**Kick-off: benchtop cell washer for a rental fleet**

A firm that rents instruments to biology labs wants a benchtop cell washer. It must replace the buffer around suspended cells without a centrifuge, which stresses and loses them. A unit stays some weeks in one lab, is cleaned, and is carried to the next, often by people who have never seen it. We plan 200 a year. It is a premium product.

**Sample plate (exists, can't change):** ANSI/SLAS footprint, 127.76 x 85.48 mm, 4.84 mm high at its rim, up to 0.3 kg loaded. It has 96 open spots, 8 x 12 at 9 mm pitch, with floors 3.04 mm above the underside. Each spot has two lobes, 2.25 mm off its centre in both directions.

**Washing**
- Exchange up to 75 µL on every spot, at 6 to 18 µL/s per spot, so gently that settled cells stay.
- Ten exchanges of 60 µL within 6 minutes at the slowest flow, loading included.
- The user chooses how much liquid stays on the spots.
- At least four buffers to choose from. Some customers rent without this choice, so it must come off, and it may take no extra bench.

**Bench and supply**
- At most 300 mm wide, 420 high and 400 deep with its own hoses and leads; 600 deep while loading.
- At most 20 kg complete.
- Runs from the fleet's 24 V, 72 W adapter.

**Hard use**
- Whatever presents the plate takes a resting hand, 30 N at its front edge.
- Nothing may move over the plate while a hand can reach in.
- Everything that touches samples can be flushed with water-based disinfectant in place, and exchanged without tools.
- A spill of 80 mL inside is reported and stays off the bench.

We are a precision sheet-metal and machining shop. We have no moulding, and this volume pays for no dedicated tooling.

## Design

**Ninety-six droplets at once**

Time decides the layout. At 6 µL/s, taking 60 µL off a spot and putting 60 back lasts 20 s. A travelling row of eight channels would do that at twelve stations, ten times over: 2,400 s, or 40 minutes against 6 allowed. So all 96 spots are washed together, each with one nozzle to add and one to remove, standing over the spot's two lobes.

One pump feeding 96 nozzles through a manifold would be simpler, but the flow would divide according to each nozzle's resistance, and a partly blocked one would starve. I give every nozzle its own piston, so the displaced volume is fixed by geometry. A 2.5 mm piston moves 4.91 µL per mm, and a 17 mm stroke gives 83 µL against 75 asked. The 192 pistons stand 6.4 mm apart on the diagonal. Their 4.5 mm seal glands leave 1.9 mm between them below the lead-in chamfers. A 3.5 mm piston with the same seal section would leave only 0.9.

The pistons are hollow, with a 0.8 mm bore. Duckbill valves at piston and nozzle make each channel a small pump: buffer comes down from the lower manifold, and waste goes up into the upper one. At 18 µL/s the 0.6 mm nozzle bore sees 64 mm/s, a Reynolds number of about 38, so the flow is laminar.

Two carriers, one for adding and one for removing, slide on four shared 6 mm rods. Each has two can-stack linear steppers on a diagonal, climbing fixed screws. A step of 0.0254 mm is 0.12 µL. Seal drag for 96 pistons is 96 x 0.26 N x 0.2 = 5 N running, and 96 x 0.35 N x 0.6 = 20 N when a tight lot breaks loose. With about 17 N of carrier and 3 N for valves, that is 25 N and 40 N against the pair's rated 100 N.

The gap between the two carriers is 17 mm, and a motor with its nose is 46 mm tall. Spreading the carriers would lengthen the aspirate pistons from 76 to about 105 mm. I stand the lower carrier's motors on posts instead and cut the upper carrier back around them.

**A head that comes out by hand**

Pistons, valves and nozzles form one stacked block. Three carriers hold it on tongues: one for the nozzles and barrels, and one for each manifold. Three latch bars with thumb screws lock it, and two quick couplings join its hoses. To exchange it, one raises the hood, takes off the magnetic grille, frees couplings and bars, and pulls the head forward.

The layers that hold or pass the pistons are PPSU, apart from one steel cover with wide holes and a slotted gasket. A piston has 0.2 mm of radial room in its pilot, and play, hole position and uneven swelling can use 0.15. An aluminium piston plate, warmed by 20 K, would shift the farthest hole by another 0.08 (119 mm x 20 K x 33 ppm/K), and pistons would rub. Without moulds, milling and drilling these plates is the only sensible route. Nozzles and pistons are 316 tube, cut to length and bonded against shoulders.

The whole stack rises 16 mm to let the drawer pass. It weighs about 5.1 kg by estimate, so 50 N against 100 N from two more of the same motors. Their screws lock themselves, so a power cut drops nothing. Lowered, the tips stand 0.3 mm above the spots with a 2.75 mm spacer under the plate. Spacers of 1.75 and 0.75 mm leave 1.3 and 2.3 mm, and so more liquid.

**Getting the plate out to the user**

The plate lies with its long side front to back. Turned across, the head would be 37 mm wider and the casing 299 mm, with 1 mm left of the 300. A travel of 185 mm brings the plate's rear edge 17 mm clear of the front.

Telescopic slides would bring open ball tracks into the drip zone. I use two hardened 8 mm rods that travel with the tray through sealed bushings fixed inside. A hand's 30 N on one front corner acts 10.5 mm outside the nearer rod, which then takes 30 x 136.5 / 126 = 33 N. At 205 mm beyond the bushing, that rod sees 33 x 205 / 49.7 = 136 MPa and sags 2.3 mm. A 6 mm rod would sag 7.1. For washing, two pins in the side frames carry the tray's rear, and three screws level the nest under the nozzles.

A NEMA 17 stepper with a 20-tooth pulley and a 2 mm pitch belt gives 40 mm a turn and, held to 0.4 A a phase, a rated 10 N at 50 mm/s. Bushing seals and door spring need only a few newtons. The door has no drive: spring hinges hold it against the underside of the rods, and it shuts when they withdraw.

**Wet, electric and fingers**

A splash wall separates head and rear compartment. Behind it, a partition stands between the valves with their hoses on the left and the board on the right; the pumps sit lower, on the base. Leads to the moving carriers hang in slack arches, and the display's leads loop under the hood hinge. With the drawer out, the nozzles stand over a 170 mL trough, into which the dispensing ones can be flushed. The base plate has a 4 mm deep sump with a leak sensor.

A reed switch at the hood cuts motors and pumps. A second one at the door disables lift and pistons before the door is open by 8 degrees. Only one motor pair runs at a time, so the load peaks at 22 + 2 + 11 + 12 + 7.5 + 1.5 = 56 W.

The buffer choice is a five-way valve manifold in a separate plinth under the washer. It is narrower than the washer and needs one lead and one hose.

**Making, building, servicing**

Casing and brackets are laser-cut and folded sheet; frames and carriers are milled aluminium, doweled where position counts. Assembly goes upward from the base: pumps, drawer, side frames, shelves, then the carriers on their rods. The shelves' bushings are tightened only after the rods have found their place. The head is built and leak-tested on its own. The shells slide on from the sides, and two rear hatches open on board and pumps.

**Check against the brief**

- Volume: met, 83 µL. Flow: met, 4.1 mm/s gives 20 µL/s against 18 asked, and the steppers run slower at will. Cells staying put: to be tested.
- Ten exchanges: met. Two 10 s strokes and two 3 s returns make 26 s; ten of them, with drawer and lift, take 4.6 minutes. Of the 6, that leaves 1.4 for putting the plate in and taking it out.
- Residual volume: met, in three steps by spacer. Buffers: met, five, removable.
- Size: met with the hood shut. 262 wide, 365 high, 349 deep of 400 with its own hose and lead loops, 516 of 600 with the drawer out; the loose rinsing bath isn't counted. The adapter's plug and the buffer and waste hoses aren't drawn, but have 95 mm behind the casing to turn in. Missed while the head is exchanged: the raised hood reaches 567, over the 420. Whether that may pass is a question for the rental firm.
- Mass: my budget is 16.5 kg, but a tally of pieces gives about 17.5. Both are under 20; to be weighed.
- Supply: met, 56 of 72 W.
- Hand on the drawer: the rods hold, at 136 MPa where even soft bearing steel takes about 400. The sagging tray may touch the bushing's block, 0.5 mm below it, and needs a relief there. Not shown for the bushings: 33 N at 227.5 mm from its middle turns one with 7.5 N m. That has to be set against the maker's limit; if it is over, each rod needs two bushings set apart. Bushings and acetal tray are then to be tested.
- Fingers: met for head and pistons. A service jumper across the hood switch would let them run under a hand, so the board has none, though servicing the head gets harder. The drawer itself does move with the door open. At 1 A a phase its motor would pinch with up to 35 N. A few newtons suffice, so it is held to 0.4 A, which leaves 14 N peak; that pinch is to be measured.
- Disinfecting: one set of pistons pumps disinfectant into a bath the size of the plate, and the other draws it up; its effect is to be tested. Exchange without tools: met for the head. Missed for the trough and the waste line behind the head, which need the hatches unscrewed. Both hatches need thumb screws, and each a switch that cuts motors and pumps, as the hood's does, since the drawer's rear runs within reach of either. Where switches and leads fit among the cables, and how waste valve and drain pump are freed by hand, has to be worked out; until then the hatches keep the screws that need a key.
- Spill: met under the drawer, round the pumps and outside the side frames, where liquid from the shelves can land too. The sump holds about 135 mL and has a way under the frames to the leak sensor. The shelves end 1 mm inside the base plate's edge, where no sump fits, so a 3 mm lip on three sides turns liquid inward. In the plinth, a drain hole would keep the selector's coils dry but wet the bench. Its pan has none: the corners are welded, the pillars stand in sealant, and a second leak sensor watches the middle. There 80 mL on 246 x 296 mm stands 1.1 mm deep, above the sensor's tip at 0.5 and far below the coils. Whether so thin a pool wets the sensor on a sloping bench is to be tested.
- Cost: not costed.

Three weak spots remain. A head holds 960 tubes, seals and valves, so it is slow to build, and a damaged one is exchanged whole. No sensor sees a plate lid left on: its top lies 8 mm above the lowered tips, and the head would come down on it. A light beam of a kind that sees clear plastic, above the rims of both plate and rinsing bath, must find the lid and hold the lift. And the carrying slots are only 16 mm high, tight for a gloved hand. Slots and pockets must grow; by how much is to be tried with gloves and full weight.

**Still open before release**

The model that follows has neither thumb screws and switches on the hatches, nor a waste valve and drain pump that a hand can free, nor larger carrying slots, nor a sensor for the lid, nor the tray's relief. All of these hold up its release, as does the open sum for the bushings; the hood's height waits for the firm's answer.

design.py (build123d, millimetres) builds the pieces and their assembly, and ends with product, the parts list, where each made piece names the folder of its shop programs. Its other words: bodies: what moves as one, the first standing still; joins: how the copies of a body hold; joints: a tree, each at 0 in the pose drawn; holds_by: the pair that keeps a setting, or hand, or load; loose: taken away before the rest moves; stops: copies that meet at the end of a range; couples: gears, screws, belts and cables; followers: pushed along until they touch; springs: their two ends; cables: drawn only; order: each copy with the way it comes from, and how far; show: about six seconds of the product at work; beside: lies by the product; carries: the load of its use; yearly: how many are made in a year; spec: the ratings, loads, sizes and flows of such a product; drives: what moves each axis; tools: tool points with their payload. Part 1 of 4:

FILE: design.py
"""Bench cell washer with a 96-spot fluidic head, on its buffer selector plinth."""
from functools import cache
from math import acos, atan2, cos, degrees, hypot, radians, sin, tan

from build123d import *


# ---------------------------------------------------------------- sizes
T = 1.21  # 18 gauge sheet, also its inside bend radius
BEND = 2 * T  # outside bend radius
T16, T14, T11 = 1.52, 1.9, 3.04  # 16, 14 and 11 gauge
PITCH = {2: 0.4, 3: 0.5, 4: 0.7, 5: 0.8}
CLEAR = {2: 2.2, 3: 3.4, 4: 4.5}
CLINCH_HOLE = 4.2
LEAD_IN = 0.4

# Casing
SIDE, FRONT, REAR, TOP, CORNER = 131, -151, 151, 365, 30
BASE_Z, PLATE_T = 65, 8
DECK = BASE_Z + PLATE_T
SKIRT = BASE_Z - T
SEAM_Y, SEAM_Z, HOOD_Z, HOOD_EDGE, COVER_EDGE, SEAM_R, GAP = -119.5, 331, 200.5, 46, 48, 6, 0.6
OPENING, SILL = 78, 75
TAB_X, TAB_Z = 75.2, (163, 185)
VENT_AT, VENT_RINGS, VENT_SLOT = (-48, 275.5), (35, 22.5), 5
MESH_D, MESH_T, MESH_SLOT, MESH_PITCH = 80, 0.91, 3, 4.5  # black finger screen behind each vent
GRIP_AT, GRIP = (12, 82.5), (110, 16)
GRIP_X, GRIP_ROOM, GRIP_WALL, GRIP_END, GRIP_SCREW_X = (98, 129.3), 17, 3, 8, 109  # the pocket behind each slot
FLANGE, SILL_SEAM, SILL_TAB = 17, 0.2, 22  # the shell's halves meet under the door
HALF_SCREWS = [(121, -75), (121, 20), (121, 115), (SILL_TAB / 2, -141.5)]
SHELL_SCREWS = [(s * x, y) for s in (1, -1) for x, y in HALF_SCREWS]
COVER_X, PANEL_Z, BAND_Z = SIDE - T - 0.3, (150, 194), 350  # the back: pump hatch, connector panel, board hatch and the top cover's band
COVER_SCREWS, HATCH_SCREWS = ([(s * 121, z) for z in heights for s in (1, -1)] for heights in ((162, 182, 356), (80, 138, 206, 338)))
HATCH_Y = REAR - T + T16
GRILLE_Y, GRILLE_X, GRILLE_Z, EAR_Z = FRONT + 0.5, 74.8, 146.5, (161, 187)
LOUVRE, LOUVRE_PITCH, LOUVRE_Z = (30, 2.5), (41, 5.5), 180.5
SCREEN_Z, RIM, RIM_R, RIM_PROUD, RIM_DEPTH = 297.5, (184, 120), 11, 2.5, 8
RIM_SPIGOT, RIM_REBATE, GLASS_T, PANEL, LIT = 2.5, 3.5, 1.5, (165, 100), (141, 87)
RIM_SCREWS = [(i * 86.25, j * 35) for i in (1, -1) for j in (1, -1)]
FOAM_X, FOAM = 95, (8, 80)
COMPUTER_AT, COMPUTER_STAND, COMPUTER_PORTS = (-20, 22), 6, 16  # its sockets stay above the aspirate carrier's way
COMPUTER_HOLES = [(COMPUTER_AT[0] + i * 29, COMPUTER_AT[1] + j * 24.5) for i in (1, -1) for j in (1, -1)]  # Raspberry Pi pattern, for M2.5
RIBBON_X = -68
CATCH_ANGLE, CATCH_Z, CATCH_H, CATCH_W = 17, 221, 16, 17
HINGE_X, HINGE_Y, HINGE_Z, HINGE_R, HINGE_W, ARM_W, PAD_T = 92, 57, 356, 5, 46, 24, 4
BASE_HOLES, PAD_HOLES = [(s * 17.5, -11) for s in (1, -1)], [(s * 7, -29) for s in (1, -1)]  # from the hinge's pin
HINGE_SCREWS = [(s * HINGE_X + u, HINGE_Z + v) for s in (1, -1) for u, v in BASE_HOLES]
RAIL_SCREWS = [(s * HINGE_X + u, HINGE_Y + v) for s in (1, -1) for u, v in PAD_HOLES]
RAIL_Y, RAIL_T, RAIL_ARM, TOP_RAIL_H = (20, 40), 4.76, 45, 26
RAIL_Z = TOP - T - RAIL_T
DOOR_Y, DOOR_Z, DOOR_R, DOOR_X = FRONT + 2.5, 80.5, 2.5, 77
DOOR_LEN = HOOD_Z - DOOR_Z - 0.5
DOOR_HINGE_X, DOOR_LEAF, DOOR_HOLE = 60, 1.2, 9
GLIDE_W, GLIDE_T, GLIDE_FROM, GLIDE_WRAP = 16, 0.3, 38, 12  # a strip of glide tape under each of the drawer's rods
SILL_X, APRON_Y, APRON_TOP = 74, -130, 120
DOOR_REED, DOOR_REED_STAND, APRON_GROMMET, APRON_HOLE = (-40, 114), 10, (-40, 100), 6  # as (x, z); the switch lets go before the door is open by 8 degrees
REED_HOLE, REED_AIM = 7, (-6, 7)  # a reed switch's screws, and where its magnet stands, from the middle of its flange
DOOR_SCREW_X = [s * DOOR_HINGE_X + k * DOOR_HOLE for s in (1, -1) for k in (1, -1)]

# Plinth
PLINTH_X, PLINTH_Y, PLINTH_H, PLINTH_FOOT = 124, 149, 60, 3
FOOT_H = 10  # the washer stands inside the plinth's rim
PLINTH_DECK = BASE_Z - FOOT_H
NOTCH_Y, NOTCH = 15, (120, 15)  # finger room under the grips
FEET = [(i * 95, j * 112) for i in (1, -1) for j in (1, -1)]
PLINTH_FEET = [(i * 110, j * 135) for i in (1, -1) for j in (1, -1)]
PILLAR_D, PILLAR_H, PILLAR_THREAD = 12, PLINTH_DECK - PLINTH_FOOT - 2 * T, (4, 10)
SELECTOR_AT, SELECTOR_PORTS, SELECTOR_SCREW, PLINTH_SOCKET = (-14, 26), [22 * (k - 2.5) for k in range(6)], 69, (85, 26)

# Drawer
TRAVEL, PLATE_Y = 185, -232
TRAY_X, TRAY_FRONT, TRAY_REAR, TRAY_Z, TRAY_T, TRAY_R, TRAY_EDGE = 73.5, -89, 183, 135, 10, 9, 3
TRAY_TOP = TRAY_Z + TRAY_T
FORK_X, FORK_Y = (-40, 35.5), 95  # the tray's rear is open, so that all nozzles stand over the drip tray while the drawer is out
SPLASH_BAR, SPLASH_Y, SPLASH_SCREW = (74, 6, 14), 88, 25
SHOULDER_D, SHOULDER_L, TRAY_FLOAT, TRAY_SLOT = 4, 8, 0.4, 10  # the tray is located at its front right corner and free to grow from there
REST_Y, REST_D, REST_OUT = 48, 6, 5  # pins in the side frames carry the tray's rear in the wash position
ROD_X, ROD_Z, ROD_D, SPIGOT_D, SPIGOT_L = 63, 125.5, 8, 5, 12
ROD_THREAD, ROD_PLAY, SPIGOT_PLAY = (3, 7.5), 0.03, 0.03  # the rods are ground under size for 10 microns of chrome
BLOCK_W, BLOCK_L, BLOCK_SCREW, BLOCK_SET, BLOCK_UNDER = 12, 18, 11, 8, 3.5
ROD_FRONT, PILLOW_L, PILLOW_W, BUMPER_T = -301, 45, 19, 2
PILLOW_Y = ROD_FRONT + TRAVEL + PILLOW_L / 2
ROD_REAR = PILLOW_Y + PILLOW_L / 2 + BUMPER_T
PILLOW_SCREW, PILLOW_DOWEL, BAR_SCREW, BAR_Z = 11.5, 19, 5, 112
BLOCK_SCREWS = [(s * ROD_X, y - PLATE_Y) for y in (ROD_FRONT - BLOCK_SCREW, ROD_REAR + BLOCK_SCREW) for s in (1, -1)]
NEST_X, NEST_Y, NEST_R, NEST_SINK, NEST_FLOOR, NEST_H, NEST_WING = 46, 76, 2.5, 2, 4, 8, (6, 28)
NEST_RELIEF, NEST_RELIEF_IN = 9, 1  # round reliefs at the corners of the nest's pocket
NEST_TRIM, LEVELLERS = 0.3, [(-36, -58), (36, -58), (0, 66)]  # three screws level the nest to the nozzles, by this much either way
STRIP, STRIP_SCREW_X, STRIP_SCREW_Y = (12, 95), 52.2, 35
STRIP_SCREWS = [(i * STRIP_SCREW_X, j * STRIP_SCREW_Y) for i in (1, -1) for j in (1, -1)]
PLATE, PLATE_R = (85.48, 127.76), 3.18  # ANSI/SLAS 1-2004 footprint
NEST_SEAT, SPACER_T = 2, 2.75  # the spacer lies sunk in the nest; the thickest is fitted, and those of 1.75 and 0.75 lower the plate from the nozzles
PLATE_Z = TRAY_TOP - NEST_SINK + NEST_SEAT + SPACER_T
PLATE_H, SPOT_DEPTH, LID_H = 3.34, 0.3, 8
DUMMY_H, DUMMY_FLOOR, DUMMY_WALL, DUMMY_R, DUMMY_AT = 7.5, 2.8, 2, 5, (-60, 250)  # it lies on the bench behind the washer until it is needed
WINDOW_Y, WINDOW_D = -53, 10  # the plate sensor looks through it as the drawer passes
BELT_X, BELT_Z, IDLER_Y, PULLEY_Y = 47.5, 98, -108, 122
BELT_PITCH, BELT_W, BELT_T, PULLEY_TEETH, PULLEY_D = 2, 6, 1.38, 20, 12.22  # GT2
MOTOR_X, NEMA_HOLES = BELT_X + 14, [(i * 15.5, j * 15.5) for i in (1, -1) for j in (1, -1)]  # NEMA 17 face
BRACKET_SCREWS = [(49, -12), (49, 12)]  # beside the motor, where a key reaches them
CLAMP_Y, CLAMP_Z, CLAMP_T, CLAMP_X, CLAMP_L = -84, BELT_Z + PULLEY_D / 2, 5, (-9, 5.25), 20
CLAMP_HOLES = [(-5.75, -5), (-5.75, 5)]  # from the belt's middle
DRIP, DRIP_Y, DRIP_H, DRIP_T, DRIP_R, DRIP_SINK = (84, 130), -43, 26, 3, 12, 5.5
DRIP_FLOOR, DRIP_BACK, WELL, DRAIN_X, DRAIN_H = 7, 8, 24, -20, 6.5
SUMP_DEPTH, SUMP_R, LEAK_GAP = 4, 8.2, 0.5
SUMP = [(-52, -125), (52, -125), (52, -66), (73, -66), (73, 80), (52, 80), (52, 143), (-47, 143), (-47, 87), (-85, 87), (-85, 143), (-115, 143),
        (-115, 70), (-73, 70), (-73, -66), (-52, -66)]  # under the tray's edges and round the pumps
SIDE_SUMP, SIDE_SUMP_R = [(84, 116, -126, -46), (84, 96, -60, 66), (73, 90, -104, -46), (65, 90, -64, -46)], 5  # on both sides: outside the frames, and under them to the rest
VANE_X, VANE_Y, TAB, TAB_Y = 43, (-306, -292), (45.5, 56.5, 6.5), -317
SENSOR_Y, SENSOR_HOLE = PILLOW_Y - PILLOW_L / 2 - 4, 9.5

# Frame and stack
HEAD_Y = PLATE_Y + TRAVEL
FRAME_X, FRAME_FRONT, WALL_X, WALL_Y, SHELF_Z = 79, -146, 124, 68, 153
SHELF_TOP = SHELF_Z + PLATE_T
FRAME_SCREWS, FRAME_DOWELS = (-130, -40, 50), (-110, 30)
SHELF_SCREWS, SHELF_DOWELS, WALL_SCREWS = (-95, -47, 1, 38), (-75, -19), (125, 145)
POST_Y, POST_T, POST_X, POST_SCREWS = -133, 12, (76, 122), (92, 110)
GRILLE_MAGNETS, CATCH_MAGNET, REED_X, REED_Z, REED_WAY = [(84, 168), (84, 180)], 117, 103.5, 200, 168.5
EAR_END, EAR_PLAY, EAR_SINK = 91, 0.4, 1  # the grille's ears lie in rebates of the corner posts, which centre it over the drawer
EAR_SEAT = POST_T / 2 - EAR_SINK
LIFT, STROKE = 16, 17
LIFT_Z, DISPENSE_Z, ASPIRATE_Z, BRIDGE_Z, BRIDGE_T = 188, 233, 258, 334, 10
GUIDE_X, GUIDE_Y, GUIDE_D, GUIDE_SINK, GUIDE_THREAD = 90, 66, 6, 2, (3, 9.5)
GUIDES = [(GUIDE_X, -GUIDE_Y), (-GUIDE_X, GUIDE_Y), (-GUIDE_X, -GUIDE_Y), (GUIDE_X, GUIDE_Y)]
BUSH_D, BUSH_L, BUSH_FLANGE, BUSH_HOLE, BUSH_SEAT = 12, 19, 5, 10, 1.9  # LMH6UU
BUSH_SCREWS = [(x + k * BUSH_HOLE, y) for x, y in GUIDES for k in (1, -1)]
COLLAR_D, COLLAR_H = 12, 6
GUIDE_Z = SHELF_TOP + BUSH_FLANGE - BUSH_L - COLLAR_H
COLLAR_Z = (LIFT_Z - COLLAR_H, DISPENSE_Z + PLATE_T + BUSH_FLANGE - BUSH_L - STROKE - COLLAR_H,
            DISPENSE_Z + PLATE_T + BUSH_FLANGE, ASPIRATE_Z + PLATE_T + BUSH_FLANGE + STROKE, GUIDE_Z)
CAN_X, CAN_Y, CAN_EAR, CAN_PILOT, LIFT_X, LEAD_D, LEAD_END = 98, 30, 24.75, 10, 105, 5.5, 14.5
DISPENSE_CANS = [(CAN_X, -CAN_Y, -45), (-CAN_X, CAN_Y, 135)]
ASPIRATE_CANS = [(CAN_X, CAN_Y, 225), (-CAN_X, -CAN_Y, 45)]
LEAD_SCREWS = [c[:2] for c in DISPENSE_CANS + ASPIRATE_CANS]
POST_D, POST_H, POST_THREAD, SADDLE_H = 7, 30, (3, 9.5), 10
SADDLE_Z = DISPENSE_Z + PLATE_T + POST_H
CARRIER_WING, CARRIER_BOSS, CARRIER_BAR, TONGUE = (122, 55), (106, 78), (72, 92), 4
LATCH_X, LATCH_W, LATCH_T, TONGUE_LEAD = 60, 13, T11, 1.5
MAST_X, MAST_Y, MAST_W, MAST_SCREW, BEAM_RISE = 50, 62, 30, 7, 6.5
FLAG_X, FLAG_Y, FLAG_L, FLAG_HOLES = {LIFT_Z: -56, DISPENSE_Z: MAST_X, ASPIRATE_Z: MAST_X}, 82, 20, [(8, 5), (15, 5)]

# Fluidic head
SPOT_PITCH, PAIR = 9, 2.25  # ANSI/SLAS 4-2004 grid; each nozzle lies PAIR off the spot's centre in X and Y
COLUMNS, ROWS = [SPOT_PITCH * (i - 3.5) for i in range(8)], [SPOT_PITCH * (j - 5.5) for j in range(12)]
DISPENSERS = [(x - PAIR, y - PAIR) for x in COLUMNS for y in ROWS]
ASPIRATORS = [(x + PAIR, y + PAIR) for x in COLUMNS for y in ROWS]
TIE_SPOTS = [(3 * SPOT_PITCH * (i - 0.5), 3 * SPOT_PITCH * (j - 1.5)) for i in range(2) for j in range(4)]
TIES, TOP_TIES = ([(x + s * PAIR, y - PAIR) for x, y in TIE_SPOTS] for s in (1, -1))  # M2 screws that keep the layers from bulging
HEAD_X, HEAD_FRONT, HEAD_REAR, HEAD_R, GROOVE_X = 52, -65, 76, 6, 48
HEAD_SCREWS = [(s * 43, y) for s in (1, -1) for y in (-59, -27, 4, 36, 68)] + [(0, -59), (0, 68)]
HEADER_Y, INLET, OUTLET = 56.5, (-24, 68), (24, 68)
NOZZLE_D, NOZZLE_WALL, NOZZLE_L, PISTON_D, PISTON_WALL, BOND = 0.9, 0.15, 12, 2.5, 0.85, 0.05
# All layers that hold or pass the pistons are PPSU, apart from the steel cover with its wide holes, so that warmth moves their hole patterns alike. The farthest piston can stand 0.15 off its barrel's axis:
# 0.05 of play on the pins, 0.03 of hole position, 0.07 if the block swells 0.06 % more than the plate. Pilots and barrels leave it 0.2.
BARREL_D, BARREL_DEPTH, PILOT_D, SEAT_D, PASS_D = 2.9, 21.5, 2.9, 1, 3.2
# U-cup seals of EPDM, 60 Shore A, PTFE coated, in finish-milled glands. Their lips span 1.4 in a gap of 1; a thin seal (-0.08) beside that farthest piston still presses by 0.15.
# Each grips with 0.26 N, a thick one with 0.35. At a friction of 0.2 the 96 of an axis drag 5 N, and breaking out at 0.6 a thick lot drags 20 N.
# With 17 N of carrier and 3 N for the valves that is 25 N running and 40 N at worst, of the 100 that a pair of motors gives.
GLAND, GLAND_LEAD = (4.5, 1.8), 0.3
CUP_LIPS, CUP_HEEL, CUP_LIP_T, CUP_WEB, CUP_SHORT = (2.1, 4.9), (2.8, 4.3), 0.25, 0.5, 0.2
# Duckbill valves are moulded shut and open at 0.02 bar. Only their flanges are squeezed, by 0.3: half of that is left with a thin flange in a deep seat.
DUCK_FLANGE, DUCK_D, DUCK_L, DUCK_SEAT, DUCK_POCKET = (3.6, 1.2), 2.3, 3.5, (4, 0.9), (2.6, 3.5)
FILM, RECESS = 2, 1.65  # gaskets of 30 Shore A silicone, squeezed by 0.35 when the layers meet
# The waste gasket pushes on each tie of the clear cover with 190 N. Tightened to 0.1 N m (250 N), a tie presses the polycarbonate with 7 MPa under its washer.
TIE_WASHER, WASHER_T = (7, 0.8), 0.5
FIELD, FIELD_R, FIELD_PLAY, RELIEF, ISLAND = (39, 55.5), 2.5, 0.3, 3.6, 3.2
COVER_T, CLEAR_T, CHANNEL_T, CHANNEL_W, CHANNEL_DEPTH = T11, 8, 5, 2.6, 1.8
NOZZLE_PLATE_T, CYLINDER_T, RETAINER_T, DISPENSE_T, ASPIRATE_T, VALVE_PLATE_T, LIP = 10, 24, 4, 11, 10, 5, 3
NOZZLE_GAP, NOZZLE_PLATE_Z = 0.3, 174  # over the spots' floor, with the head down and the thickest spacer in
TIP_Z = PLATE_Z + PLATE_H - SPOT_DEPTH + NOZZLE_GAP + LIFT
CYLINDER_Z = NOZZLE_PLATE_Z + NOZZLE_PLATE_T
CYLINDER_TOP = CYLINDER_Z + CYLINDER_T
DISPENSE_TOP, ASPIRATE_TOP = DISPENSE_Z - LIP + DISPENSE_T, ASPIRATE_Z - LIP + ASPIRATE_T
COVER_Z, CLEAR_Z = DISPENSE_TOP + CHANNEL_T, ASPIRATE_TOP + VALVE_PLATE_T
DISPENSE_PISTON_L, DISPENSE_SEAT, ASPIRATE_PISTON_L, ASPIRATE_SEAT = 32, 6, 76, 9  # an aspirate channel holds 90 microlitres between its valves, and a rinsing stroke sweeps 83
# Two pins locate the head's layers, guide its two manifolds and keep them from coming off. Pushed onto the pins' collars, the grooves stand within 0.5 of the tongues.
PINS, PIN_D, PIN_L, PIN_SINK, PIN_THREAD = [(43, -43), (-43, 52)], 5, 116, 4, (3, 8)
PIN_Z, PIN_FIT, PIN_SLIDE, PIN_COLLAR = CYLINDER_Z - PIN_SINK, 5.03, 5.1, (10, 5)
PIN_FLOAT, PIN_LINE = 0.5, degrees(atan2(PINS[1][1] - PINS[0][1], PINS[1][0] - PINS[0][0]))  # the manifolds ride the rear pin in a slot, free by this much either way along the pins' line
PIN_COLLAR_Z, RISER_H, COUPLING_H = ASPIRATE_Z - LIP - 0.5 - PIN_COLLAR[1], 32, 28

# Rear compartment, as (x, z), but the pumps and the hood's clips as (x, y)
BOARD_AT, BOARD, BOARD_R, BOARD_T, BOARD_STAND = (40, 250), (150, 110), 3, 1.6, 8
BOARD_HOLES = [(x, y) for x in (-70, 0, 70) for y in (-50, 50)]
LIFT_SENSOR, *PISTON_SENSORS = [(x, z + PLATE_T + BEAM_RISE) for z, x in FLAG_X.items()]
HEAD_SENSOR, SENSOR_STAND = (12, 203), 6
VALVES, VALVE_HOLE = [(-102, 245), (-63, 245)], 15
GROMMETS, GROMMET_HOLE = [(105, 175), (32, 175), (-12, 175), (100, 322), (-102, 315), (-63, 322)], 18
PARTITION_X, PARTITION_Z, PARTITION_GROMMET = -41, (152, 362), (126, 202)  # liquids to its left, electronics to its right; the grommet as (y, z)
PARTITION_SCREWS = [(PARTITION_X - 9, z) for z in (175, 290)]
WALL_CLIPS, HOOD_CLIPS, CLIP_RISE = [(114, 288), (-114, 288), (-95, 135), (-12, 222)], [(3, 8), (3, -70)], 7
PLUGS = {  # the board's sockets, in its own X and Y
    "Drawer": (-56, -45), "Lift right": (-42, -45), "Lift left": (-28, -45), "Dispense right": (-14, -45), "Dispense left": (14, -45), "Aspirate right": (28, -45),
    "Aspirate left": (42, -45), "Serial": (56, -45), "Supply": (-67, 25), "Hood": (-68, 3), "Door": (-69, -19), "Fan": (-57, 47), "Display": (-42, 47), "Lift home": (-22, 47),
    "Dispense home": (-11, 47), "Aspirate home": (11, 47), "Head": (22, 47), "Drawer home": (33, 47), "Plate": (44, 47), "Leak": (55, 47),
    "Buffer valve": (68, 33), "Waste valve": (68, 22), "Selector": (68, 4), "Drain": (68, -14), "Pump": (68, -26),
}
PUMP_AT, DRAIN_PUMP_AT, PUMP_SCREWS, PUMP_H, PUMP_PORT, PUMP_SIDE_PORT = (-99, 85), (-99, 121), [(20, 17.5), (46, 17.5)], 38, 7, 32.5
PUMP_HOLES = [(x + u, y + v) for x, y in (PUMP_AT, DRAIN_PUMP_AT) for u, v in PUMP_SCREWS]
FAN_AT, FAN_HOLES = (40, 290), [(i * 25, j * 25) for i in (1, -1) for j in (1, -1)]
FILTER_AT, SELECT_AT, SERIAL_AT, ETHERNET_AT, JACK_AT, SWITCH_AT = ((x, sum(PANEL_Z) / 2) for x in (-96, -20, 14, 49, 76, 98))
WASTE_AT, DRAIN_AT = (-56, 163), (-70, 182)
SOCKET_HOLE, JACK_POST, BARB_L = 12.5, 2.85, 8  # the jack posts have a 4-40 thread

DOOR_OPEN = degrees(acos((ROD_Z - (ROD_D - ROD_PLAY) / 2 - GLIDE_T - DOOR_Z) / hypot(DOOR_LEN, DOOR_R)) - atan2(DOOR_R, DOOR_LEN))
UP, DOWN, FORE, AFT, RIGHT, LEFT = (0, 0, 1), (0, 0, -1), (0, -1, 0), (0, 1, 0), (1, 0, 0), (-1, 0, 0)
ON, UNDER = (Align.CENTER, Align.CENTER, Align.MIN), (Align.CENTER, Align.CENTER, Align.MAX)
CUT = Mode.SUBTRACT


# ---------------------------------------------------------------- features
def level(z, spots):
    return [(x, y, z) for x, y in spots]


def upright(y, spots):
    return [(x, y, z) for x, z in spots]


def shifted(at, spots):
    return [(at[0] + u, at[1] + v) for u, v in spots]


def pairs(spots, half):
    return [(u + k * half, v) for u, v in spots for k in (1, -1)]


def ears(cans):
    return [(x + k * CAN_EAR * cos(radians(a)), y + k * CAN_EAR * sin(radians(a))) for x, y, a in cans for k in (1, -1)]


def facing(way, points):
    """Places at the points, with +Z along way."""
    return [Plane(p, x_dir=AFT if way[0] else RIGHT, z_dir=way).location for p in points]


def drill(way, points, d, depth, point=False, lead=0):
    """Holes into the face that looks along way; point leaves the drill's cone, lead a chamfer at the mouth."""
    mouth = [(d / 2 + lead, 0), (d / 2, -lead)] if lead else [(d / 2, 0)]
    tool = turned((0, 0), *mouth, *[(d / 2, -depth)] * (depth > lead), (0, -depth - point * d / 2 / tan(radians(59))))
    with Locations(*facing(way, points)):
        add(tool, mode=CUT)


def stepped(way, points, *rows, lead=0):
    """Stepped holes, each row as (diameter, depth from the face, ends in the drill's cone); the last row is the smallest."""
    outline = [(0, 0), (rows[0][0] / 2 + lead, 0)] + [(rows[0][0] / 2, -lead)] * (lead > 0)
    for (d, depth, point), inner in zip(rows, [row[0] for row in rows[1:]] + [0]):
        outline += [(d / 2, -depth), (inner / 2, -depth - point * (d - inner) / 2 / tan(radians(59)))]
    with Locations(*facing(way, points)):
        add(turned(*outline), mode=CUT)


def tap(way, points, d, depth):
    """Blind threads, with the tap drill two pitches deeper."""
    drill(way, points, d, depth)
    drill(way, points, d - PITCH[d], depth + 2 * PITCH[d], point=True)


def slab(x0, x1, y0, y1, z0, z1, mode=Mode.ADD):
    with Locations((x0, y0, z0)):
        Box(x1 - x0, y1 - y0, z1 - z0, align=Align.MIN, mode=mode)


def patch(u0, u1, v0, v1, r=0, mode=Mode.ADD):
    with Locations(((u0 + u1) / 2, (v0 + v1) / 2)):
        RectangleRounded(u1 - u0, v1 - v0, r, mode=mode) if r else Rectangle(u1 - u0, v1 - v0, mode=mode)


def rounds(spots, d, mode=CUT):
    with Locations(*spots):
        Circle(d / 2, mode=mode)


def perforate(sketch, *fields):
    """One face with fields of holes, each field as (hole, spots)."""
    face = sketch.faces()[0]
    return Face(face.outer_wire(), [*face.inner_wires(), *(hole.moved(Pos(p)) for hole, spots in fields for p in spots)])


def bore(d):
    return Wire.make_circle(d / 2)


def steps(*rows, mode=Mode.ADD):
    """Cylinders along Z, each as (diameter, from, to)."""
    for d, z0, z1 in rows:
        with Locations((0, 0, z0)):
            Cylinder(d / 2, z1 - z0, align=ON, mode=mode)


def folded(plane, line, t=T, radii=None):
    """The section of a sheet with square bends: line is one face, the metal lies to its left."""
    line = [Vector(p) for p in line]
    left = [Vector(-(b - a).Y, (b - a).X).normalized() for a, b in zip(line, line[1:])]
    other = [p + n * t for p, n in zip(line, [left[0], *(a + b for a, b in zip(left, left[1:])), left[-1]])]
    with BuildSketch(plane) as section:
        Polygon(*line, *other[::-1], align=None)
        for k, r in enumerate(radii or [t] * (len(line) - 2), 1):
            outer, inner = (line[k], other[k]) if left[k - 1].cross(left[k]).Z > 0 else (other[k], line[k])
            fillet(section.vertices().sort_by_distance(outer)[0], r + t)
            fillet(section.vertices().sort_by_distance(inner)[0], r)
    return section.sketch


def turned(*outline):
    """A solid of revolution about Z from (radius, z) corners."""
    with BuildPart() as p:
        with BuildSketch(Plane.XZ):
            Polygon(*outline, align=None)
        revolve(axis=Axis.Z)
    return p.part


# ---------------------------------------------------------------- casing
def hood_outline(gap, rear):
    """The hood as seen from the side, gap inside the shell's edge."""
    with BuildSketch(Plane.YZ) as s:
        Polygon((FRONT - 5, HOOD_Z + gap), (SEAM_Y - gap, HOOD_Z + gap), (SEAM_Y - gap, SEAM_Z + gap), (rear, SEAM_Z + gap),
                (rear, TOP + 5), (FRONT - 5, TOP + 5), align=None)
        fillet(s.vertices().sort_by_distance((SEAM_Y, SEAM_Z))[0], SEAM_R + gap)
    return s.sketch


def vent_outline():
    with BuildSketch(Plane.YZ.shift_origin((0, *VENT_AT))) as s:
        for r, (start, end) in zip(VENT_RINGS, ((4, 52), (0, 68))):
            Circle(r)
            Circle(r - VENT_SLOT, mode=CUT)
            Polygon((0, 0), *(Vector(2 * r, 0).rotate(Axis.Z, a) for a in (start, end)), align=None, mode=CUT)
            if r == VENT_RINGS[0]:
                with PolarLocations(r, 2, 135, 180):
                    Rectangle(3 * VENT_SLOT, 3, mode=CUT)
        Rectangle(3, 3 * VENT_RINGS[0], mode=CUT)
        with PolarLocations(26.5, 1, 30):
            Circle(7)
    return s.sketch


@cache
def make_right_shell():
    """Slides off sideways, with hood, covers and connector panel in place."""
    back = REAR - T
    with BuildPart() as p:
        line = [(SILL_SEAM, FRONT), (SIDE, FRONT), (SIDE, back), (SIDE - FLANGE, back)]
        extrude(folded(Plane.XY.offset(SKIRT + BEND), line, radii=(CORNER - T, T)), TOP - SKIRT - BEND, dir=UP)
        extrude(folded(Plane.XZ.offset(95), [(SIDE - FLANGE, SKIRT), (SIDE, SKIRT), (SIDE, DECK)]), 230, dir=AFT)
        extrude(folded(Plane.YZ.offset(SILL_SEAM), [(FRONT, DECK), (FRONT, SKIRT), (FRONT + FLANGE, SKIRT)]), SILL_TAB - SILL_SEAM, dir=RIGHT)
        slab(0, SIDE, back - BEND, REAR, TOP - 3, TOP, CUT)
        extrude(hood_outline(0, COVER_EDGE), SIDE, dir=RIGHT, mode=CUT)
        fillet(p.edges().filter_by(Axis.X).group_by(Axis.Z)[-1].group_by(Axis.Y)[0], SEAM_R)  # the hood swings round this corner
        extrude(vent_outline(), SIDE, dir=RIGHT, mode=CUT)
        with BuildSketch(Plane.YZ):
            with Locations(GRIP_AT):
                SlotOverall(*GRIP)
        extrude(amount=SIDE, mode=CUT)
        with BuildSketch(Plane.XZ.offset(-FRONT)):
            patch(0, OPENING, SILL, HOOD_Z + 5)
            Polygon((OPENING, TAB_Z[0] - 1.5), (OPENING, TAB_Z[1] + 1.5), (TAB_X, TAB_Z[1]), (TAB_X, TAB_Z[0]), align=None, mode=CUT)  # the door's stop
        extrude(amount=-T, mode=CUT)
        drill(DOWN, level(SKIRT, HALF_SCREWS), CLEAR[4], T)
        drill(AFT, upright(back, [(x, z) for x, z in COVER_SCREWS + HATCH_SCREWS if x > 0]), CLINCH_HOLE, T)
    return p.part


@cache
def make_left_shell():
    right = make_right_shell()
    with BuildPart() as p:
        add(right)
        mirror(about=Plane.YZ, mode=Mode.REPLACE)
    return p.part


@cache
def make_vent_screen():
    """Keeps fingers from the motors behind the vent.."""
    reach = VENT_RINGS[0] + 1.5
    with BuildPart() as p:
        with BuildSketch():
            Circle(MESH_D / 2)
            for k in range(-7, 8):
                with Locations((0, k * MESH_PITCH)):
                    SlotOverall(2 * round((reach ** 2 - (k * MESH_PITCH) ** 2) ** 0.5), MESH_SLOT, mode=CUT)
            Rectangle(3, MESH_D - 2)
        extrude(amount=MESH_T)
    return p.part


GRIP_HOLES = [(GRIP_SCREW_X, s * (GRIP[0] - GRIP_END) / 2) for s in (1, -1)]


@cache
def make_grip():
    """A closed pocket behind the carrying slot."""
    half = GRIP[0] / 2
    with BuildPart() as p:
        slab(*GRIP_X, -half, half, 0, GRIP_ROOM + GRIP_WALL)
        with BuildSketch():
            patch(GRIP_X[0] + GRIP_WALL, SIDE + 10, GRIP_END - half, half - GRIP_END, 8.5)
        extrude(amount=GRIP_ROOM, mode=CUT)
        tap(DOWN, level(0, GRIP_HOLES), 4, 10)
    return p.part


CATCHES = [Location((s * (SIDE - CORNER), FRONT + CORNER, CATCH_Z), (0, 0, a)) * Pos(CORNER - T, 0, 0) for s, a in ((1, -CATCH_ANGLE), (-1, 180 + CATCH_ANGLE))]
CATCH_SCREWS = [c * Location((T, 0, 0), (0, 90, 0)) for c in CATCHES]


@cache
def make_hood_front():
    with BuildPart() as p:
        line = [(-SIDE, REAR), (-SIDE, FRONT), (SIDE, FRONT), (SIDE, REAR)]
        extrude(folded(Plane.XY.offset(HOOD_Z), line, radii=(CORNER - T, CORNER - T)), TOP - HOOD_Z, dir=UP)
        extrude(hood_outline(GAP, HOOD_EDGE), SIDE + 1, both=True, mode=Mode.INTERSECT)
        with BuildSketch(Plane.XZ.offset(-FRONT)):
            with Locations((0, SCREEN_Z)):
                rim_outline(RIM_SPIGOT - 0.25)
        extrude(amount=-T, mode=CUT)
        with Locations(*CATCH_SCREWS):
            Cylinder(CLEAR[3] / 2, 4 * T, mode=CUT)
    return p.part


@cache
def make_hood_top():
    with BuildPart() as p:
        with BuildSketch() as s:
            patch(T - SIDE, SIDE - T, FRONT + T, HOOD_EDGE)
            fillet(s.vertices().group_by(Axis.Y)[0], CORNER - T)
        extrude(amount=T)
    return p.part


@cache
def make_hood_rail():
    """Takes the hinges' screws, so that none shows on top."""
    x, (front, rear) = SIDE - T, RAIL_Y
    half = [(x, rear), (x, front - RAIL_ARM), (x - 6, front - RAIL_ARM), (x - 18, front), (HINGE_X - 14, front), (HINGE_X - 26, rear - 8)]
    with BuildPart() as p:
        with BuildSketch() as s:
            Polygon(*((-u, v) for u, v in half), *half[::-1], align=None)
            fillet(s.vertices(), 1.5)
            rounds(RAIL_SCREWS, 3)
        extrude(amount=RAIL_T)
    return p.part


@cache
def make_hood_catch():
    """Steel block in the hood's corner, which rests on the corner post. Only the left post has a magnet: the right one has the reed switch.."""
    with BuildPart() as p:
        with BuildSketch():
            with Locations((T - CORNER, 0)):
                Circle(CORNER - T)
            patch(-16, 1, -CATCH_W / 2, CATCH_W / 2, mode=Mode.INTERSECT)
        extrude(amount=CATCH_H / 2, both=True)
        tap(RIGHT, [(0, 0, 0)], 3, 8)
    return p.part


def rim_outline(inset, mode=Mode.ADD):
    RectangleRounded(RIM[0] - 2 * inset, RIM[1] - 2 * inset, RIM_R - inset, mode=mode)


@cache
def make_screen_rim():
    with BuildPart() as p:
        with BuildSketch():
            rim_outline(0)
        extrude(amount=RIM_PROUD)
        fillet(p.edges().group_by(Axis.Z)[-1], 1)
        with BuildSketch():
            rim_outline(RIM_SPIGOT)
        extrude(amount=-RIM_DEPTH)
        with BuildSketch(Plane.XY.offset(RIM_PROUD)):
            rim_outline(RIM_REBATE)
        extrude(amount=-GLASS_T, mode=CUT)
        with BuildSketch():
            RectangleRounded(PANEL[0] + 1, PANEL[1] + 1, 3.5)
        extrude(amount=RIM_DEPTH, both=True, mode=CUT)
        tap(DOWN, level(-RIM_DEPTH, RIM_SCREWS), 3, 5.8)
    return p.part


@cache
def make_display_bracket():
    """Draws the rim against the hood through two foam strips, and carries the computer.."""
    half = FOAM_X + FOAM[0] / 2 + 1
    with BuildPart() as p:
        with BuildSketch():
            patch(-half, half, -FOAM[1] / 2 - 1, COMPUTER_AT[1] + 31, 2)
            rounds(RIM_SCREWS, CLEAR[3])
            rounds(COMPUTER_HOLES, CLINCH_HOLE)
            with Locations((RIBBON_X, COMPUTER_AT[1])):
                RectangleRounded(20, 36, 4, mode=CUT)
        extrude(amount=T)
    return p.part


@cache
def make_grille():
    ear_x, ear_y, relief = 71.5, POST_Y - EAR_SEAT - T, 1.5
    with BuildPart() as p:
        with BuildSketch(Plane.XZ.offset(-GRILLE_Y)):
            half = [(44, 160), (44, 155), (48, 150), (59, 150), (59, GRILLE_Z), (GRILLE_X, GRILLE_Z), (GRILLE_X, HOOD_Z - 0.3)]
            Polygon(*half, *((-x, z) for x, z in half[::-1]), align=None)
            for s in (1, -1):  # bend reliefs beside the ears
                with Locations((s * GRILLE_X, sum(EAR_Z) / 2)):
                    RectangleRounded(2 * (GRILLE_X - ear_x + BEND + 0.8), EAR_Z[1] - EAR_Z[0] + 2 * relief, 0.6, mode=CUT)
            with Locations((0, LOUVRE_Z)), GridLocations(*LOUVRE_PITCH, 3, 7):
                SlotOverall(*LOUVRE, mode=CUT)
        extrude(amount=-T, dir=FORE)
        line = [(60, GRILLE_Y), (ear_x, GRILLE_Y), (ear_x, ear_y), (EAR_END, ear_y)]
        for side in (line, [(-x, y) for x, y in line[::-1]]):
            extrude(folded(Plane.XY.offset(EAR_Z[0]), side), EAR_Z[1] - EAR_Z[0], dir=UP)
    return p.part


@cache
def make_door():
    """Drawn shut, about its hinge line."""
    with BuildPart() as p:
        with BuildSketch(Plane.XZ.offset(DOOR_R)):
            patch(-DOOR_X, DOOR_X, -3, DOOR_LEN, 1)
            rounds([(x, DOOR_HOLE) for x in DOOR_SCREW_X], CLEAR[3])
        extrude(amount=T16)
    return p.part


@cache
def make_door_glide():
    """Tape on the door's inside and round its edge: all that the drawer touches. About the hinge line."""
    inside, outside = -DOOR_R, -DOOR_R - T16
    with BuildPart() as p:
        with BuildSketch(Plane.YZ) as s:
            patch(outside - GLIDE_T, inside + GLIDE_T, GLIDE_FROM, DOOR_LEN + GLIDE_T)
            fillet(s.vertices().group_by(Axis.Y)[-1], GLIDE_T)
            patch(outside, inside, 0, DOOR_LEN, mode=CUT)
            patch(outside - 1, inside, 0, DOOR_LEN - GLIDE_WRAP, mode=CUT)
        extrude(amount=GLIDE_W / 2, both=True)
    return p.part


def cover_screws(low, high):
    return [(x, z) for x, z in COVER_SCREWS + HATCH_SCREWS if low < z < high]


@cache
def make_top_cover():
    with BuildPart() as p:
        extrude(folded(Plane.YZ, [(REAR, BAND_Z), (REAR, TOP), (COVER_EDGE, TOP)]), COVER_X, both=True)
        drill(AFT, upright(REAR, cover_screws(BAND_Z, TOP)), CLEAR[3], T)
    return p.part


@cache
def make_top_rail():
    """Carries the hood's hinges in front of the splash wall."""
    x, y, end, low = WALL_X + 1.5 + T11, WALL_Y - T11, REAR - 5, TOP - T - TOP_RAIL_H
    with BuildPart() as p:
        extrude(folded(Plane.XY.offset(low), [(-x, end), (-x, y), (x, y), (x, end)], T11), TOP_RAIL_H, dir=UP)
        with BuildSketch(Plane.YZ):
            Polygon((WALL_Y + 12, low), (end, low), (end, TOP - T - 8), align=None)
        extrude(amount=SIDE, both=True, mode=CUT)
        drill(AFT, upright(WALL_Y, HINGE_SCREWS), CLEAR[4], T11)
    return p.part


def hatch(low, high):
    with BuildSketch(Plane.XZ.offset(-HATCH_Y)) as s:
        patch(-COVER_X, COVER_X, low, high, 1)
        rounds(cover_screws(low, high), CLEAR[3])
    return s.sketch


@cache
def make_pump_hatch():
    """Opens on the pumps, drawer motor, belt and drip tray.."""
    with BuildPart() as p:
        extrude(hatch(SKIRT + BEND, PANEL_Z[0] - GAP), T16, dir=FORE)
    return p.part


@cache
def make_board_hatch():
    """Opens on the board, the valves and the hinges' screws.."""
    with BuildPart() as p:
        extrude(hatch(PANEL_Z[1] + GAP, BAND_Z - GAP), T16, dir=FORE)
        with BuildSketch(Plane.XZ.offset(-HATCH_Y)):
            rounds(shifted(FAN_AT, FAN_HOLES), CLEAR[3], Mode.ADD)
            for k in range(-4, 5):
                with Locations((FAN_AT[0], FAN_AT[1] + 6 * k)):
                    SlotOverall(2 * round((28 ** 2 - (6 * k) ** 2) ** 0.5), 3.5)
        extrude(amount=T16, mode=CUT)
    return p.part


@cache
def make_connector_panel():
    """Stays on, with its leads and hoses, while the hatches are off.."""
    low, high = PANEL_Z
    with BuildPart() as p:
        extrude(folded(Plane.YZ, [(REAR - 10, low), (REAR, low), (REAR, high), (REAR - 10, high)]), SIDE - FLANGE - 2, both=True)
        slab(-COVER_X, COVER_X, REAR - T, REAR, low + BEND, high - BEND)
        with BuildSketch(Plane.XZ.offset(-REAR)):
            rounds(cover_screws(low, high) + pairs([ETHERNET_AT], SOCKET_HOLE), CLEAR[3], Mode.ADD)
            rounds([JACK_AT, WASTE_AT, DRAIN_AT], 8.2, Mode.ADD)
            rounds([FILTER_AT, SELECT_AT], 16.2, Mode.ADD)
            with Locations(SWITCH_AT):
                Rectangle(19.2, 12.9)
            with Locations(SERIAL_AT):  # IEC 60807-3 cut-out for a rear-mounted DE-9
                RectangleRounded(20.5, 11.4, 2)
                SlotCenterToCenter(2 * SOCKET_HOLE, 3.2)
            with Locations(ETHERNET_AT):
                RectangleRounded(18, 16, 1)
        extrude(amount=T, mode=CUT)
    return p.part


@cache
def make_plinth_pan():
    x, y, low, high = PLINTH_X, PLINTH_Y, PLINTH_FOOT, PLINTH_H
    with BuildPart() as p:
        extrude(folded(Plane.XZ, [(-x, high), (-x, low), (x, low), (x, high)]), y - BEND, both=True)
        extrude(folded(Plane.YZ, [(-y, high), (-y, low), (y, low), (y, high)]), x - BEND, both=True)
        for s in (1, -1):  # the walls run on to close the corners, which are welded tight
            with Locations((0, s * (y - T / 2), high)):
                Box(2 * x, T, high - BEND - low, align=UNDER)
            with Locations((s * (x - T / 2), 0, high)):
                Box(T, 2 * (y - T - 0.2), high - BEND - low, align=UNDER)
            with Locations((s * x, NOTCH_Y, high)):
                Box(4 * T, NOTCH[0], 2 * NOTCH[1], mode=CUT)
        drill(DOWN, level(low, FEET), CLEAR[4], T)  # the pillars stand over these in sealant, so that the pan holds a leak
        with BuildSketch(Plane.XZ.offset(-y)):
            rounds(shifted(SELECTOR_AT, [(u, 0) for u in SELECTOR_PORTS]), 8, Mode.ADD)
            rounds(pairs([SELECTOR_AT], SELECTOR_SCREW), CLEAR[4], Mode.ADD)
            rounds([PLINTH_SOCKET], 16.2, Mode.ADD)
        extrude(amount=T, mode=CUT)
    return p.part


@cache
def make_plinth_deck():
    """Comes off for the selector.."""
    with BuildPart() as p:
        with BuildSketch():
            RectangleRounded(2 * (PLINTH_X - T - 0.8), 2 * (PLINTH_Y - T - 0.8), 2)
            rounds(FEET, CLEAR[4])
            with Locations((PLINTH_X, NOTCH_Y), (-PLINTH_X, NOTCH_Y)):
                RectangleRounded(24, NOTCH[0], 4, mode=CUT)
        extrude(amount=T)
    return p.part


def pillar(d, height, thread, depth):
    with BuildPart() as p:
        steps((d, 0, height))
        chamfer(p.edges().filter_by(GeomType.CIRCLE), LEAD_IN)
        tap(UP, [(0, 0, height)], thread, depth)
        tap(DOWN, [(0, 0, 0)], thread, depth)
    return p.part


@cache
def make_plinth_pillar():
    """Carries one foot of the washer.."""
    return pillar(PILLAR_D, PILLAR_H, *PILLAR_THREAD)


@cache
def make_leak_bracket():
    """Holds a leak sensor over the middle of the plinth's floor, where a sloping bench matters least."""
    with BuildPart() as p:
        extrude(folded(Plane.YZ, [(0, LEAK_H + 6), (0, 0), (18, 0)], T11), 8, both=True)
        drill(FORE, [(0, 0, LEAK_H)], 3, T11)
    return p.part


# ---------------------------------------------------------------- frame
def both(x, ys):
    return [(s * x, y) for s in (1, -1) for y in ys]


PILLOW_SCREWS = both(ROD_X, (PILLOW_Y - PILLOW_SCREW, PILLOW_Y + PILLOW_SCREW))
PILLOW_DOWELS = both(ROD_X, (PILLOW_Y - PILLOW_DOWEL, PILLOW_Y + PILLOW_DOWEL))
GRIP_SCREWS = both(GRIP_SCREW_X, [GRIP_AT[0] + y for x, y in GRIP_HOLES])
DOOR_SCREWS = [(x, DOOR_Y + DOOR_HOLE) for x in DOOR_SCREW_X]
APRON_SCREWS = both(25, [DOOR_Y + DOOR_HOLE])
DOOR_REED_SCREWS = pairs([DOOR_REED], REED_HOLE)


@cache
def make_base_plate():
    with BuildPart() as p:
        with BuildSketch() as s:
            patch(3 - SIDE, SIDE - 3, FRONT + BEND + 0.1, REAR - 4.5)
            fillet(s.vertices().group_by(Axis.Y)[-1], 3)
            fillet(s.vertices().group_by(Axis.Y)[0], CORNER)
            rounds(both(FRAME_X, FRAME_SCREWS) + PILLOW_SCREWS + GRIP_SCREWS, CLEAR[4])
            rounds(SHELL_SCREWS + shifted((MOTOR_X, PULLEY_Y), BRACKET_SCREWS), 4)
            rounds(APRON_SCREWS + PUMP_HOLES, 3)
            rounds(DOOR_SCREWS, CLEAR[3])
        extrude(amount=PLATE_T)
        with BuildSketch(Plane.XY.offset(PLATE_T)) as s:  # holds 135 mL of whatever leaks or misses the drip tray; the leak sensor reaches into it
            Polygon(*SUMP, align=None)
            fillet(s.vertices(), SUMP_R)
            for x0, x1, y0, y1 in SIDE_SUMP:
                patch(x0, x1, y0, y1, SIDE_SUMP_R)
                patch(-x1, -x0, y0, y1, SIDE_SUMP_R)
        extrude(amount=-SUMP_DEPTH, mode=CUT)
        with BuildSketch(Plane.XY.offset(PLATE_T)):  # the drip tray lifts out of this and slides out at the back
            with Locations((0, DRIP_Y)):
                RectangleRounded(DRIP[0] + 0.4, DRIP[1] + 0.4, DRIP_R + 0.2)
        extrude(amount=-DRIP_SINK, mode=CUT)
        drill(UP, level(PLATE_T, both(FRAME_X, FRAME_DOWELS)), 4.02, PLATE_T, lead=LEAD_IN)
        drill(UP, level(PLATE_T, PILLOW_DOWELS), 3.02, PLATE_T, lead=LEAD_IN)
    return p.part


@cache
def make_side_frame():
    height = SHELF_Z - DECK
    with BuildPart() as p:
        with BuildSketch(Plane.YZ):
            patch(FRAME_FRONT, WALL_Y, 0, height)
            for front, rear in ((-125, -50), (-35, 40)):
                patch(front, rear, 18, height - 18, 8, CUT)
        extrude(amount=PLATE_T / 2, both=True)
        for way, z, screws, dowels in ((DOWN, 0, FRAME_SCREWS, FRAME_DOWELS), (UP, height, SHELF_SCREWS, SHELF_DOWELS)):
            tap(way, [(0, y, z) for y in screws], 4, 10)
            drill(way, [(0, y, z) for y in dowels], 3.98, 7, lead=LEAD_IN)
            drill(way, [(0, y, z) for y in dowels], 3.8, 8, point=True)
        tap(AFT, [(0, WALL_Y, z - DECK) for z in WALL_SCREWS], 4, 10)
        for way, depth in ((RIGHT, PLATE_T), (LEFT, LEAD_IN)):
            drill(way, [(way[0] * PLATE_T / 2, REST_Y, TRAY_Z - REST_D / 2 - DECK)], REST_D - 0.02, depth, lead=LEAD_IN)
    return p.part


def seat(points, d):
    """A reamed seat through a plate, led in from both faces."""
    drill(UP, level(PLATE_T, points), d, PLATE_T, lead=LEAD_IN)
    drill(DOWN, level(0, points), d, LEAD_IN, lead=LEAD_IN)

@cache
def make_shelf():
    """The right one; turned over it is the left."""
    guides = [(GUIDE_X, HEAD_Y + s * GUIDE_Y) for s in (1, -1)]
    with BuildPart() as p:
        with BuildSketch() as s:
            patch(FRAME_X - PLATE_T / 2, SIDE - 4, FRONT + 4, 45)
            fillet(s.vertices().sort_by_distance((SIDE, FRONT))[0], CORNER - 4)
            fillet(s.vertices().sort_by_distance((SIDE, 45))[0], 5)
            rounds([(FRAME_X, y) for y in SHELF_SCREWS] + [(x, POST_Y) for x in POST_SCREWS], CLEAR[4])
            rounds(pairs(guides, BUSH_HOLE) + ears([(LIFT_X, HEAD_Y, 90)]), 3)
        extrude(amount=PLATE_T)
        seat(guides, BUSH_D + 0.3)  # the bushings find their rods, and are then tightened through the lift carrier
        seat([(LIFT_X, HEAD_Y)], CAN_PILOT + 0.1)
        seat([(FRAME_X, y) for y in SHELF_DOWELS], 4.02)
    return p.part


@cache
def make_shelf_lip():
    """Dams the shelf on three sides, so that liquid leaves it inward. The right one; turned over it is the left."""
    inner, outer, front, rear, width = FRAME_X - PLATE_T / 2, SIDE - 4, POST_Y + POST_T / 2 + 0.2, 45, 3
    with BuildPart() as p:
        with BuildSketch() as s:
            patch(inner, outer, front, rear)
            fillet(s.vertices().group_by(Axis.X)[-1], 5)
            patch(inner - 1, outer - width, front + width, rear - width, mode=CUT)
        extrude(amount=T11)
    return p.part


@cache
def make_corner_post():
    """Centres the grille, holds it by magnets and carries the shut hood."""
    height = CATCH_Z - CATCH_H / 2 - SHELF_TOP
    with BuildPart() as p:
        slab(*POST_X, -POST_T / 2, POST_T / 2, 0, height)
        for y in (-POST_T / 2, EAR_SEAT):
            slab(POST_X[0], EAR_END + EAR_PLAY, y, y + EAR_SINK, 0, height, CUT)
        tap(DOWN, [(x, 0, 0) for x in POST_SCREWS], 4, 10)
        drill(UP, [(CATCH_MAGNET, 0, height)], 6.1, 3)
        for way in (FORE, AFT):
            drill(way, [(x, way[1] * EAR_SEAT, z - SHELF_TOP) for x, z in GRILLE_MAGNETS], 6.1, 3)
        drill(FORE, upright(-POST_T / 2, pairs([(REED_X, REED_Z - SHELF_TOP)], REED_HOLE)), 3, POST_T)
        drill(FORE, [(REED_X, -POST_T / 2, REED_WAY - SHELF_TOP)], 5, POST_T)  # for the hood switch's lead
    return p.part


@cache
def make_hinge_bar():
    with BuildPart() as p:
        with BuildSketch():
            patch(-SILL_X, SILL_X, DOOR_Y + 3.5, DOOR_Y + 15.5)
            rounds(DOOR_SCREWS + APRON_SCREWS, CLEAR[3])
        extrude(amount=DOOR_Z - DOOR_R - DECK - T)
    return p.part


@cache
def make_apron():
    """Keeps fingers off the belt while the door is open, and carries the door's switch."""
    with BuildPart() as p:
        extrude(folded(Plane.YZ, [(DOOR_Y + 3.5, 0), (APRON_Y, 0), (APRON_Y, APRON_TOP - DECK)]), SILL_X, both=True)
        drill(UP, level(T, DOOR_SCREWS + APRON_SCREWS), CLEAR[3], T)
        drill(AFT, upright(APRON_Y, shifted((0, -DECK), DOOR_REED_SCREWS)), CLINCH_HOLE, T)
        drill(AFT, upright(APRON_Y, shifted((0, -DECK), [APRON_GROMMET])), APRON_HOLE, T)
    return p.part


WALL_NUTS, LIFT_SENSOR_SCREWS = pairs([HEAD_SENSOR], SENSOR_HOLE), pairs([LIFT_SENSOR], SENSOR_HOLE)


@cache
def make_splash_wall():
    half, low = WALL_X, DECK + 3
    with BuildPart() as p:
        extrude(folded(Plane.XY.offset(low), [(-half, WALL_Y + 16), (-half, WALL_Y), (half, WALL_Y), (half, WALL_Y + 16)]), TOP - 6 - low, dir=UP)
        with BuildSketch(Plane.XZ.offset(-WALL_Y)):
            patch(-TRAY_X - 1, TRAY_X + 1, DECK - 10, TRAY_TOP + 5, 3)
            rounds(both(FRAME_X, WALL_SCREWS) + HINGE_SCREWS, CLEAR[4], Mode.ADD)
            rounds(WALL_NUTS + LIFT_SENSOR_SCREWS + pairs(VALVES, VALVE_HOLE) + PARTITION_SCREWS + shifted(BOARD_AT, BOARD_HOLES), CLINCH_HOLE, Mode.ADD)
            rounds(GROMMETS, GROMMET_HOLE, Mode.ADD)
        extrude(amount=-T, mode=CUT)
    return p.part


@cache
def make_partition():
    """Parts the pumps, valves and hoses from the board."""
    x, front, tab = PARTITION_X, WALL_Y + T, 20
    with BuildPart() as p:
        with BuildSketch(Plane.YZ.offset(x - T)):
            patch(front + 0.3, REAR - 2, *PARTITION_Z)
            patch(REAR - 12, REAR, PANEL_Z[1] - 3.5, PANEL_Z[1] + 1.5, mode=CUT)  # for the connector panel's flange
            for _, z in PARTITION_SCREWS:  # bend reliefs
                patch(WALL_Y, front + BEND + T, z - tab / 2 - 1.5, z + tab / 2 + 1.5, mode=CUT)
            rounds([PARTITION_GROMMET], GROMMET_HOLE)
        extrude(amount=T)
        for _, z in PARTITION_SCREWS:
            extrude(folded(Plane.XY.offset(z - tab / 2), [(x - 15, front), (x, front), (x, front + 10)]), tab, dir=UP)
        drill(FORE, upright(front, PARTITION_SCREWS), CLEAR[3], T)
    return p.part


@cache
def make_drip_tray():
    """Catches drips, and what the priming pump flushes through the dispensers: it holds 170 mL, and the drain pump empties it from its well."""
    x, y = DRIP[0] / 2, DRIP[1] / 2
    with BuildPart() as p:
        with BuildSketch():
            RectangleRounded(*DRIP, DRIP_R)
        extrude(amount=DRIP_H)
        with BuildSketch(Plane.XY.offset(DRIP_FLOOR)):
            patch(DRIP_T - x, x - DRIP_T, DRIP_T - y, y - DRIP_BACK, DRIP_R - DRIP_T)
        extrude(amount=DRIP_H, mode=CUT)
        with BuildSketch(Plane.XY.offset(DRIP_T)):
            patch(DRAIN_X - WELL / 2, DRAIN_X + WELL / 2, y - DRIP_BACK - WELL, y - DRIP_BACK, 5)
        extrude(amount=DRIP_FLOOR, mode=CUT)
        drill(AFT, [(DRAIN_X, y, DRAIN_H)], 5, DRIP_BACK)
    return p.part


@cache
def make_main_board():
    with BuildPart() as p:
        with BuildSketch():
            RectangleRounded(*BOARD, BOARD_R)
            rounds(BOARD_HOLES, 3.2)
        extrude(amount=BOARD_T)
    return p.part


# ---------------------------------------------------------------- drawer
def nest_outline(play):
    with BuildSketch() as s:
        RectangleRounded(2 * (NEST_X + play), 2 * (NEST_Y + play), NEST_R + play)
        RectangleRounded(2 * (NEST_X + NEST_WING[0] + play), 2 * (NEST_WING[1] + play), NEST_R + play)
        fillet(s.vertices().filter_by(lambda v: abs(abs(v.Y) - NEST_WING[1] - play) + abs(abs(v.X) - NEST_X - play) < 0.01), NEST_R - play)
    return s.sketch


CLAMP_SCREWS = shifted((BELT_X, CLAMP_Y - PLATE_Y), CLAMP_HOLES)
DRAWER_FLAG_HOLES = [(52.5, -310), (49.5, -299)]  # the front one stands clear of the relief at the nest's corner
DRAWER_FLAG_SCREWS, SPLASH_SCREWS = shifted((0, -PLATE_Y), DRAWER_FLAG_HOLES), pairs([(0, SPLASH_Y)], SPLASH_SCREW)
BLOCK_SINK, BLOCK_BORE, CLAMP_SINK = TRAY_T - SHOULDER_L + 0.05, 7.1, 5.5


@cache
def make_tray():
    """About the middle of the plate. It floats under four shoulder screws: a close hole and a slot on the right rod, wide holes on the left."""
    pocket = nest_outline(0.1)
    fixed, front_left, slotted, rear_left = BLOCK_SCREWS
    with BuildPart() as p:
        with BuildSketch() as s:
            patch(-TRAY_X, TRAY_X, TRAY_FRONT, TRAY_REAR)
            patch(*FORK_X, FORK_Y, TRAY_REAR, mode=CUT)
            fillet(s.vertices(), TRAY_R)
            rounds(CLAMP_SCREWS + SPLASH_SCREWS, CLEAR[3])
            rounds(STRIP_SCREWS, 3)
            rounds(LEVELLERS, 4)
            rounds([fixed], SHOULDER_D + 0.02)
            rounds([front_left, rear_left], SHOULDER_D + 2 * TRAY_FLOAT)
            with Locations(slotted):
                SlotOverall(TRAY_SLOT, SHOULDER_D + 0.1, rotation=90, mode=CUT)
            rounds([(0, WINDOW_Y)], WINDOW_D)  # also drains the nest's pocket into the drip tray
        extrude(amount=TRAY_T)
        fillet(p.faces().sort_by(Axis.Z)[-1].outer_wire().edges(), TRAY_EDGE)
        with BuildSketch(Plane.XY.offset(TRAY_T)):
            add(pocket)
            rounds(both(NEST_X - NEST_RELIEF_IN, (NEST_Y - NEST_RELIEF_IN, NEST_RELIEF_IN - NEST_Y)), NEST_RELIEF, Mode.ADD)
        extrude(amount=-NEST_SINK - NEST_TRIM, mode=CUT)
        drill(UP, level(TRAY_T, [fixed, front_left, rear_left]), BLOCK_BORE, BLOCK_SINK)
        with BuildSketch(Plane.XY.offset(TRAY_T)):
            with Locations(slotted):
                SlotOverall(TRAY_SLOT + 3, BLOCK_BORE, rotation=90)
        extrude(amount=-BLOCK_SINK, mode=CUT)
        drill(UP, level(TRAY_T, CLAMP_SCREWS), 6, CLAMP_SINK)
        tap(DOWN, level(0, DRAWER_FLAG_SCREWS), 3, 7.6)
    return p.part


@cache
def make_nest():
    outline, x, y = nest_outline(0), PLATE[0] / 2 + 0.2, PLATE[1] / 2 + 0.2
    with BuildPart() as p:
        extrude(outline, NEST_SINK - NEST_TRIM, dir=UP)
        with BuildSketch():
            RectangleRounded(2 * NEST_X, 2 * NEST_Y, NEST_R)
        extrude(amount=NEST_H)
        with BuildSketch(Plane.XY.offset(NEST_SEAT)):  # the ANSI/SLAS 1-2004 footprint, relieved for any corner radius
            Rectangle(2 * x, 2 * y)
            rounds(both(x - 1.5, (y - 1.5, 1.5 - y)), 5, Mode.ADD)
        extrude(amount=NEST_H, mode=CUT)
        with BuildSketch(Plane.XY.offset(NEST_FLOOR)):  # leaves a post at each corner
            Rectangle(58, 2 * NEST_Y + 2)
            Rectangle(2 * NEST_X + 2, 108)
        extrude(amount=NEST_H, mode=CUT)
        drill(UP, [(0, WINDOW_Y, NEST_SEAT)], WINDOW_D, NEST_SEAT)
    return p.part


@cache
def make_splash_bar():
    """Stands behind the nest, and closes the grille's cut-out while the drawer is out."""
    with BuildPart() as p:
        Box(*SPLASH_BAR, align=ON)
        tap(DOWN, level(0, pairs([(0, 0)], SPLASH_SCREW)), 3, 7.5)
    return p.part


@cache
def make_guide_strip():
    """Keeps the nest in by its wing."""
    with BuildPart() as p:
        with BuildSketch():
            RectangleRounded(*STRIP, 2)
            rounds([(0, s * STRIP_SCREW_Y) for s in (1, -1)], CLEAR[3])
        extrude(amount=T16)
    return p.part


@cache
def make_plate_spacer():
    """Sets the volume that stays on the spots.."""
    with BuildPart() as p:
        with BuildSketch():
            RectangleRounded(*PLATE, PLATE_R)
            RectangleRounded(PLATE[0] - 10, PLATE[1] - 10, PLATE_R, mode=CUT)
        extrude(amount=SPACER_T)
    return p.part


@cache
def make_dummy_plate():
    """The rinsing bath, which takes the sample plate's place: ANSI/SLAS 1-2004 footprint, and low enough for the grille and the lowered head.
    Five dispense strokes fill it with 40 mL, in which all 192 tips stand 3.5 deep."""
    with BuildPart() as p:
        with BuildSketch():
            RectangleRounded(*PLATE, PLATE_R)
        extrude(amount=DUMMY_H)
        with BuildSketch(Plane.XY.offset(DUMMY_FLOOR)):
            RectangleRounded(PLATE[0] - 2 * DUMMY_WALL, PLATE[1] - 2 * DUMMY_WALL, DUMMY_R)
        extrude(amount=DUMMY_H, mode=CUT)
    return p.part
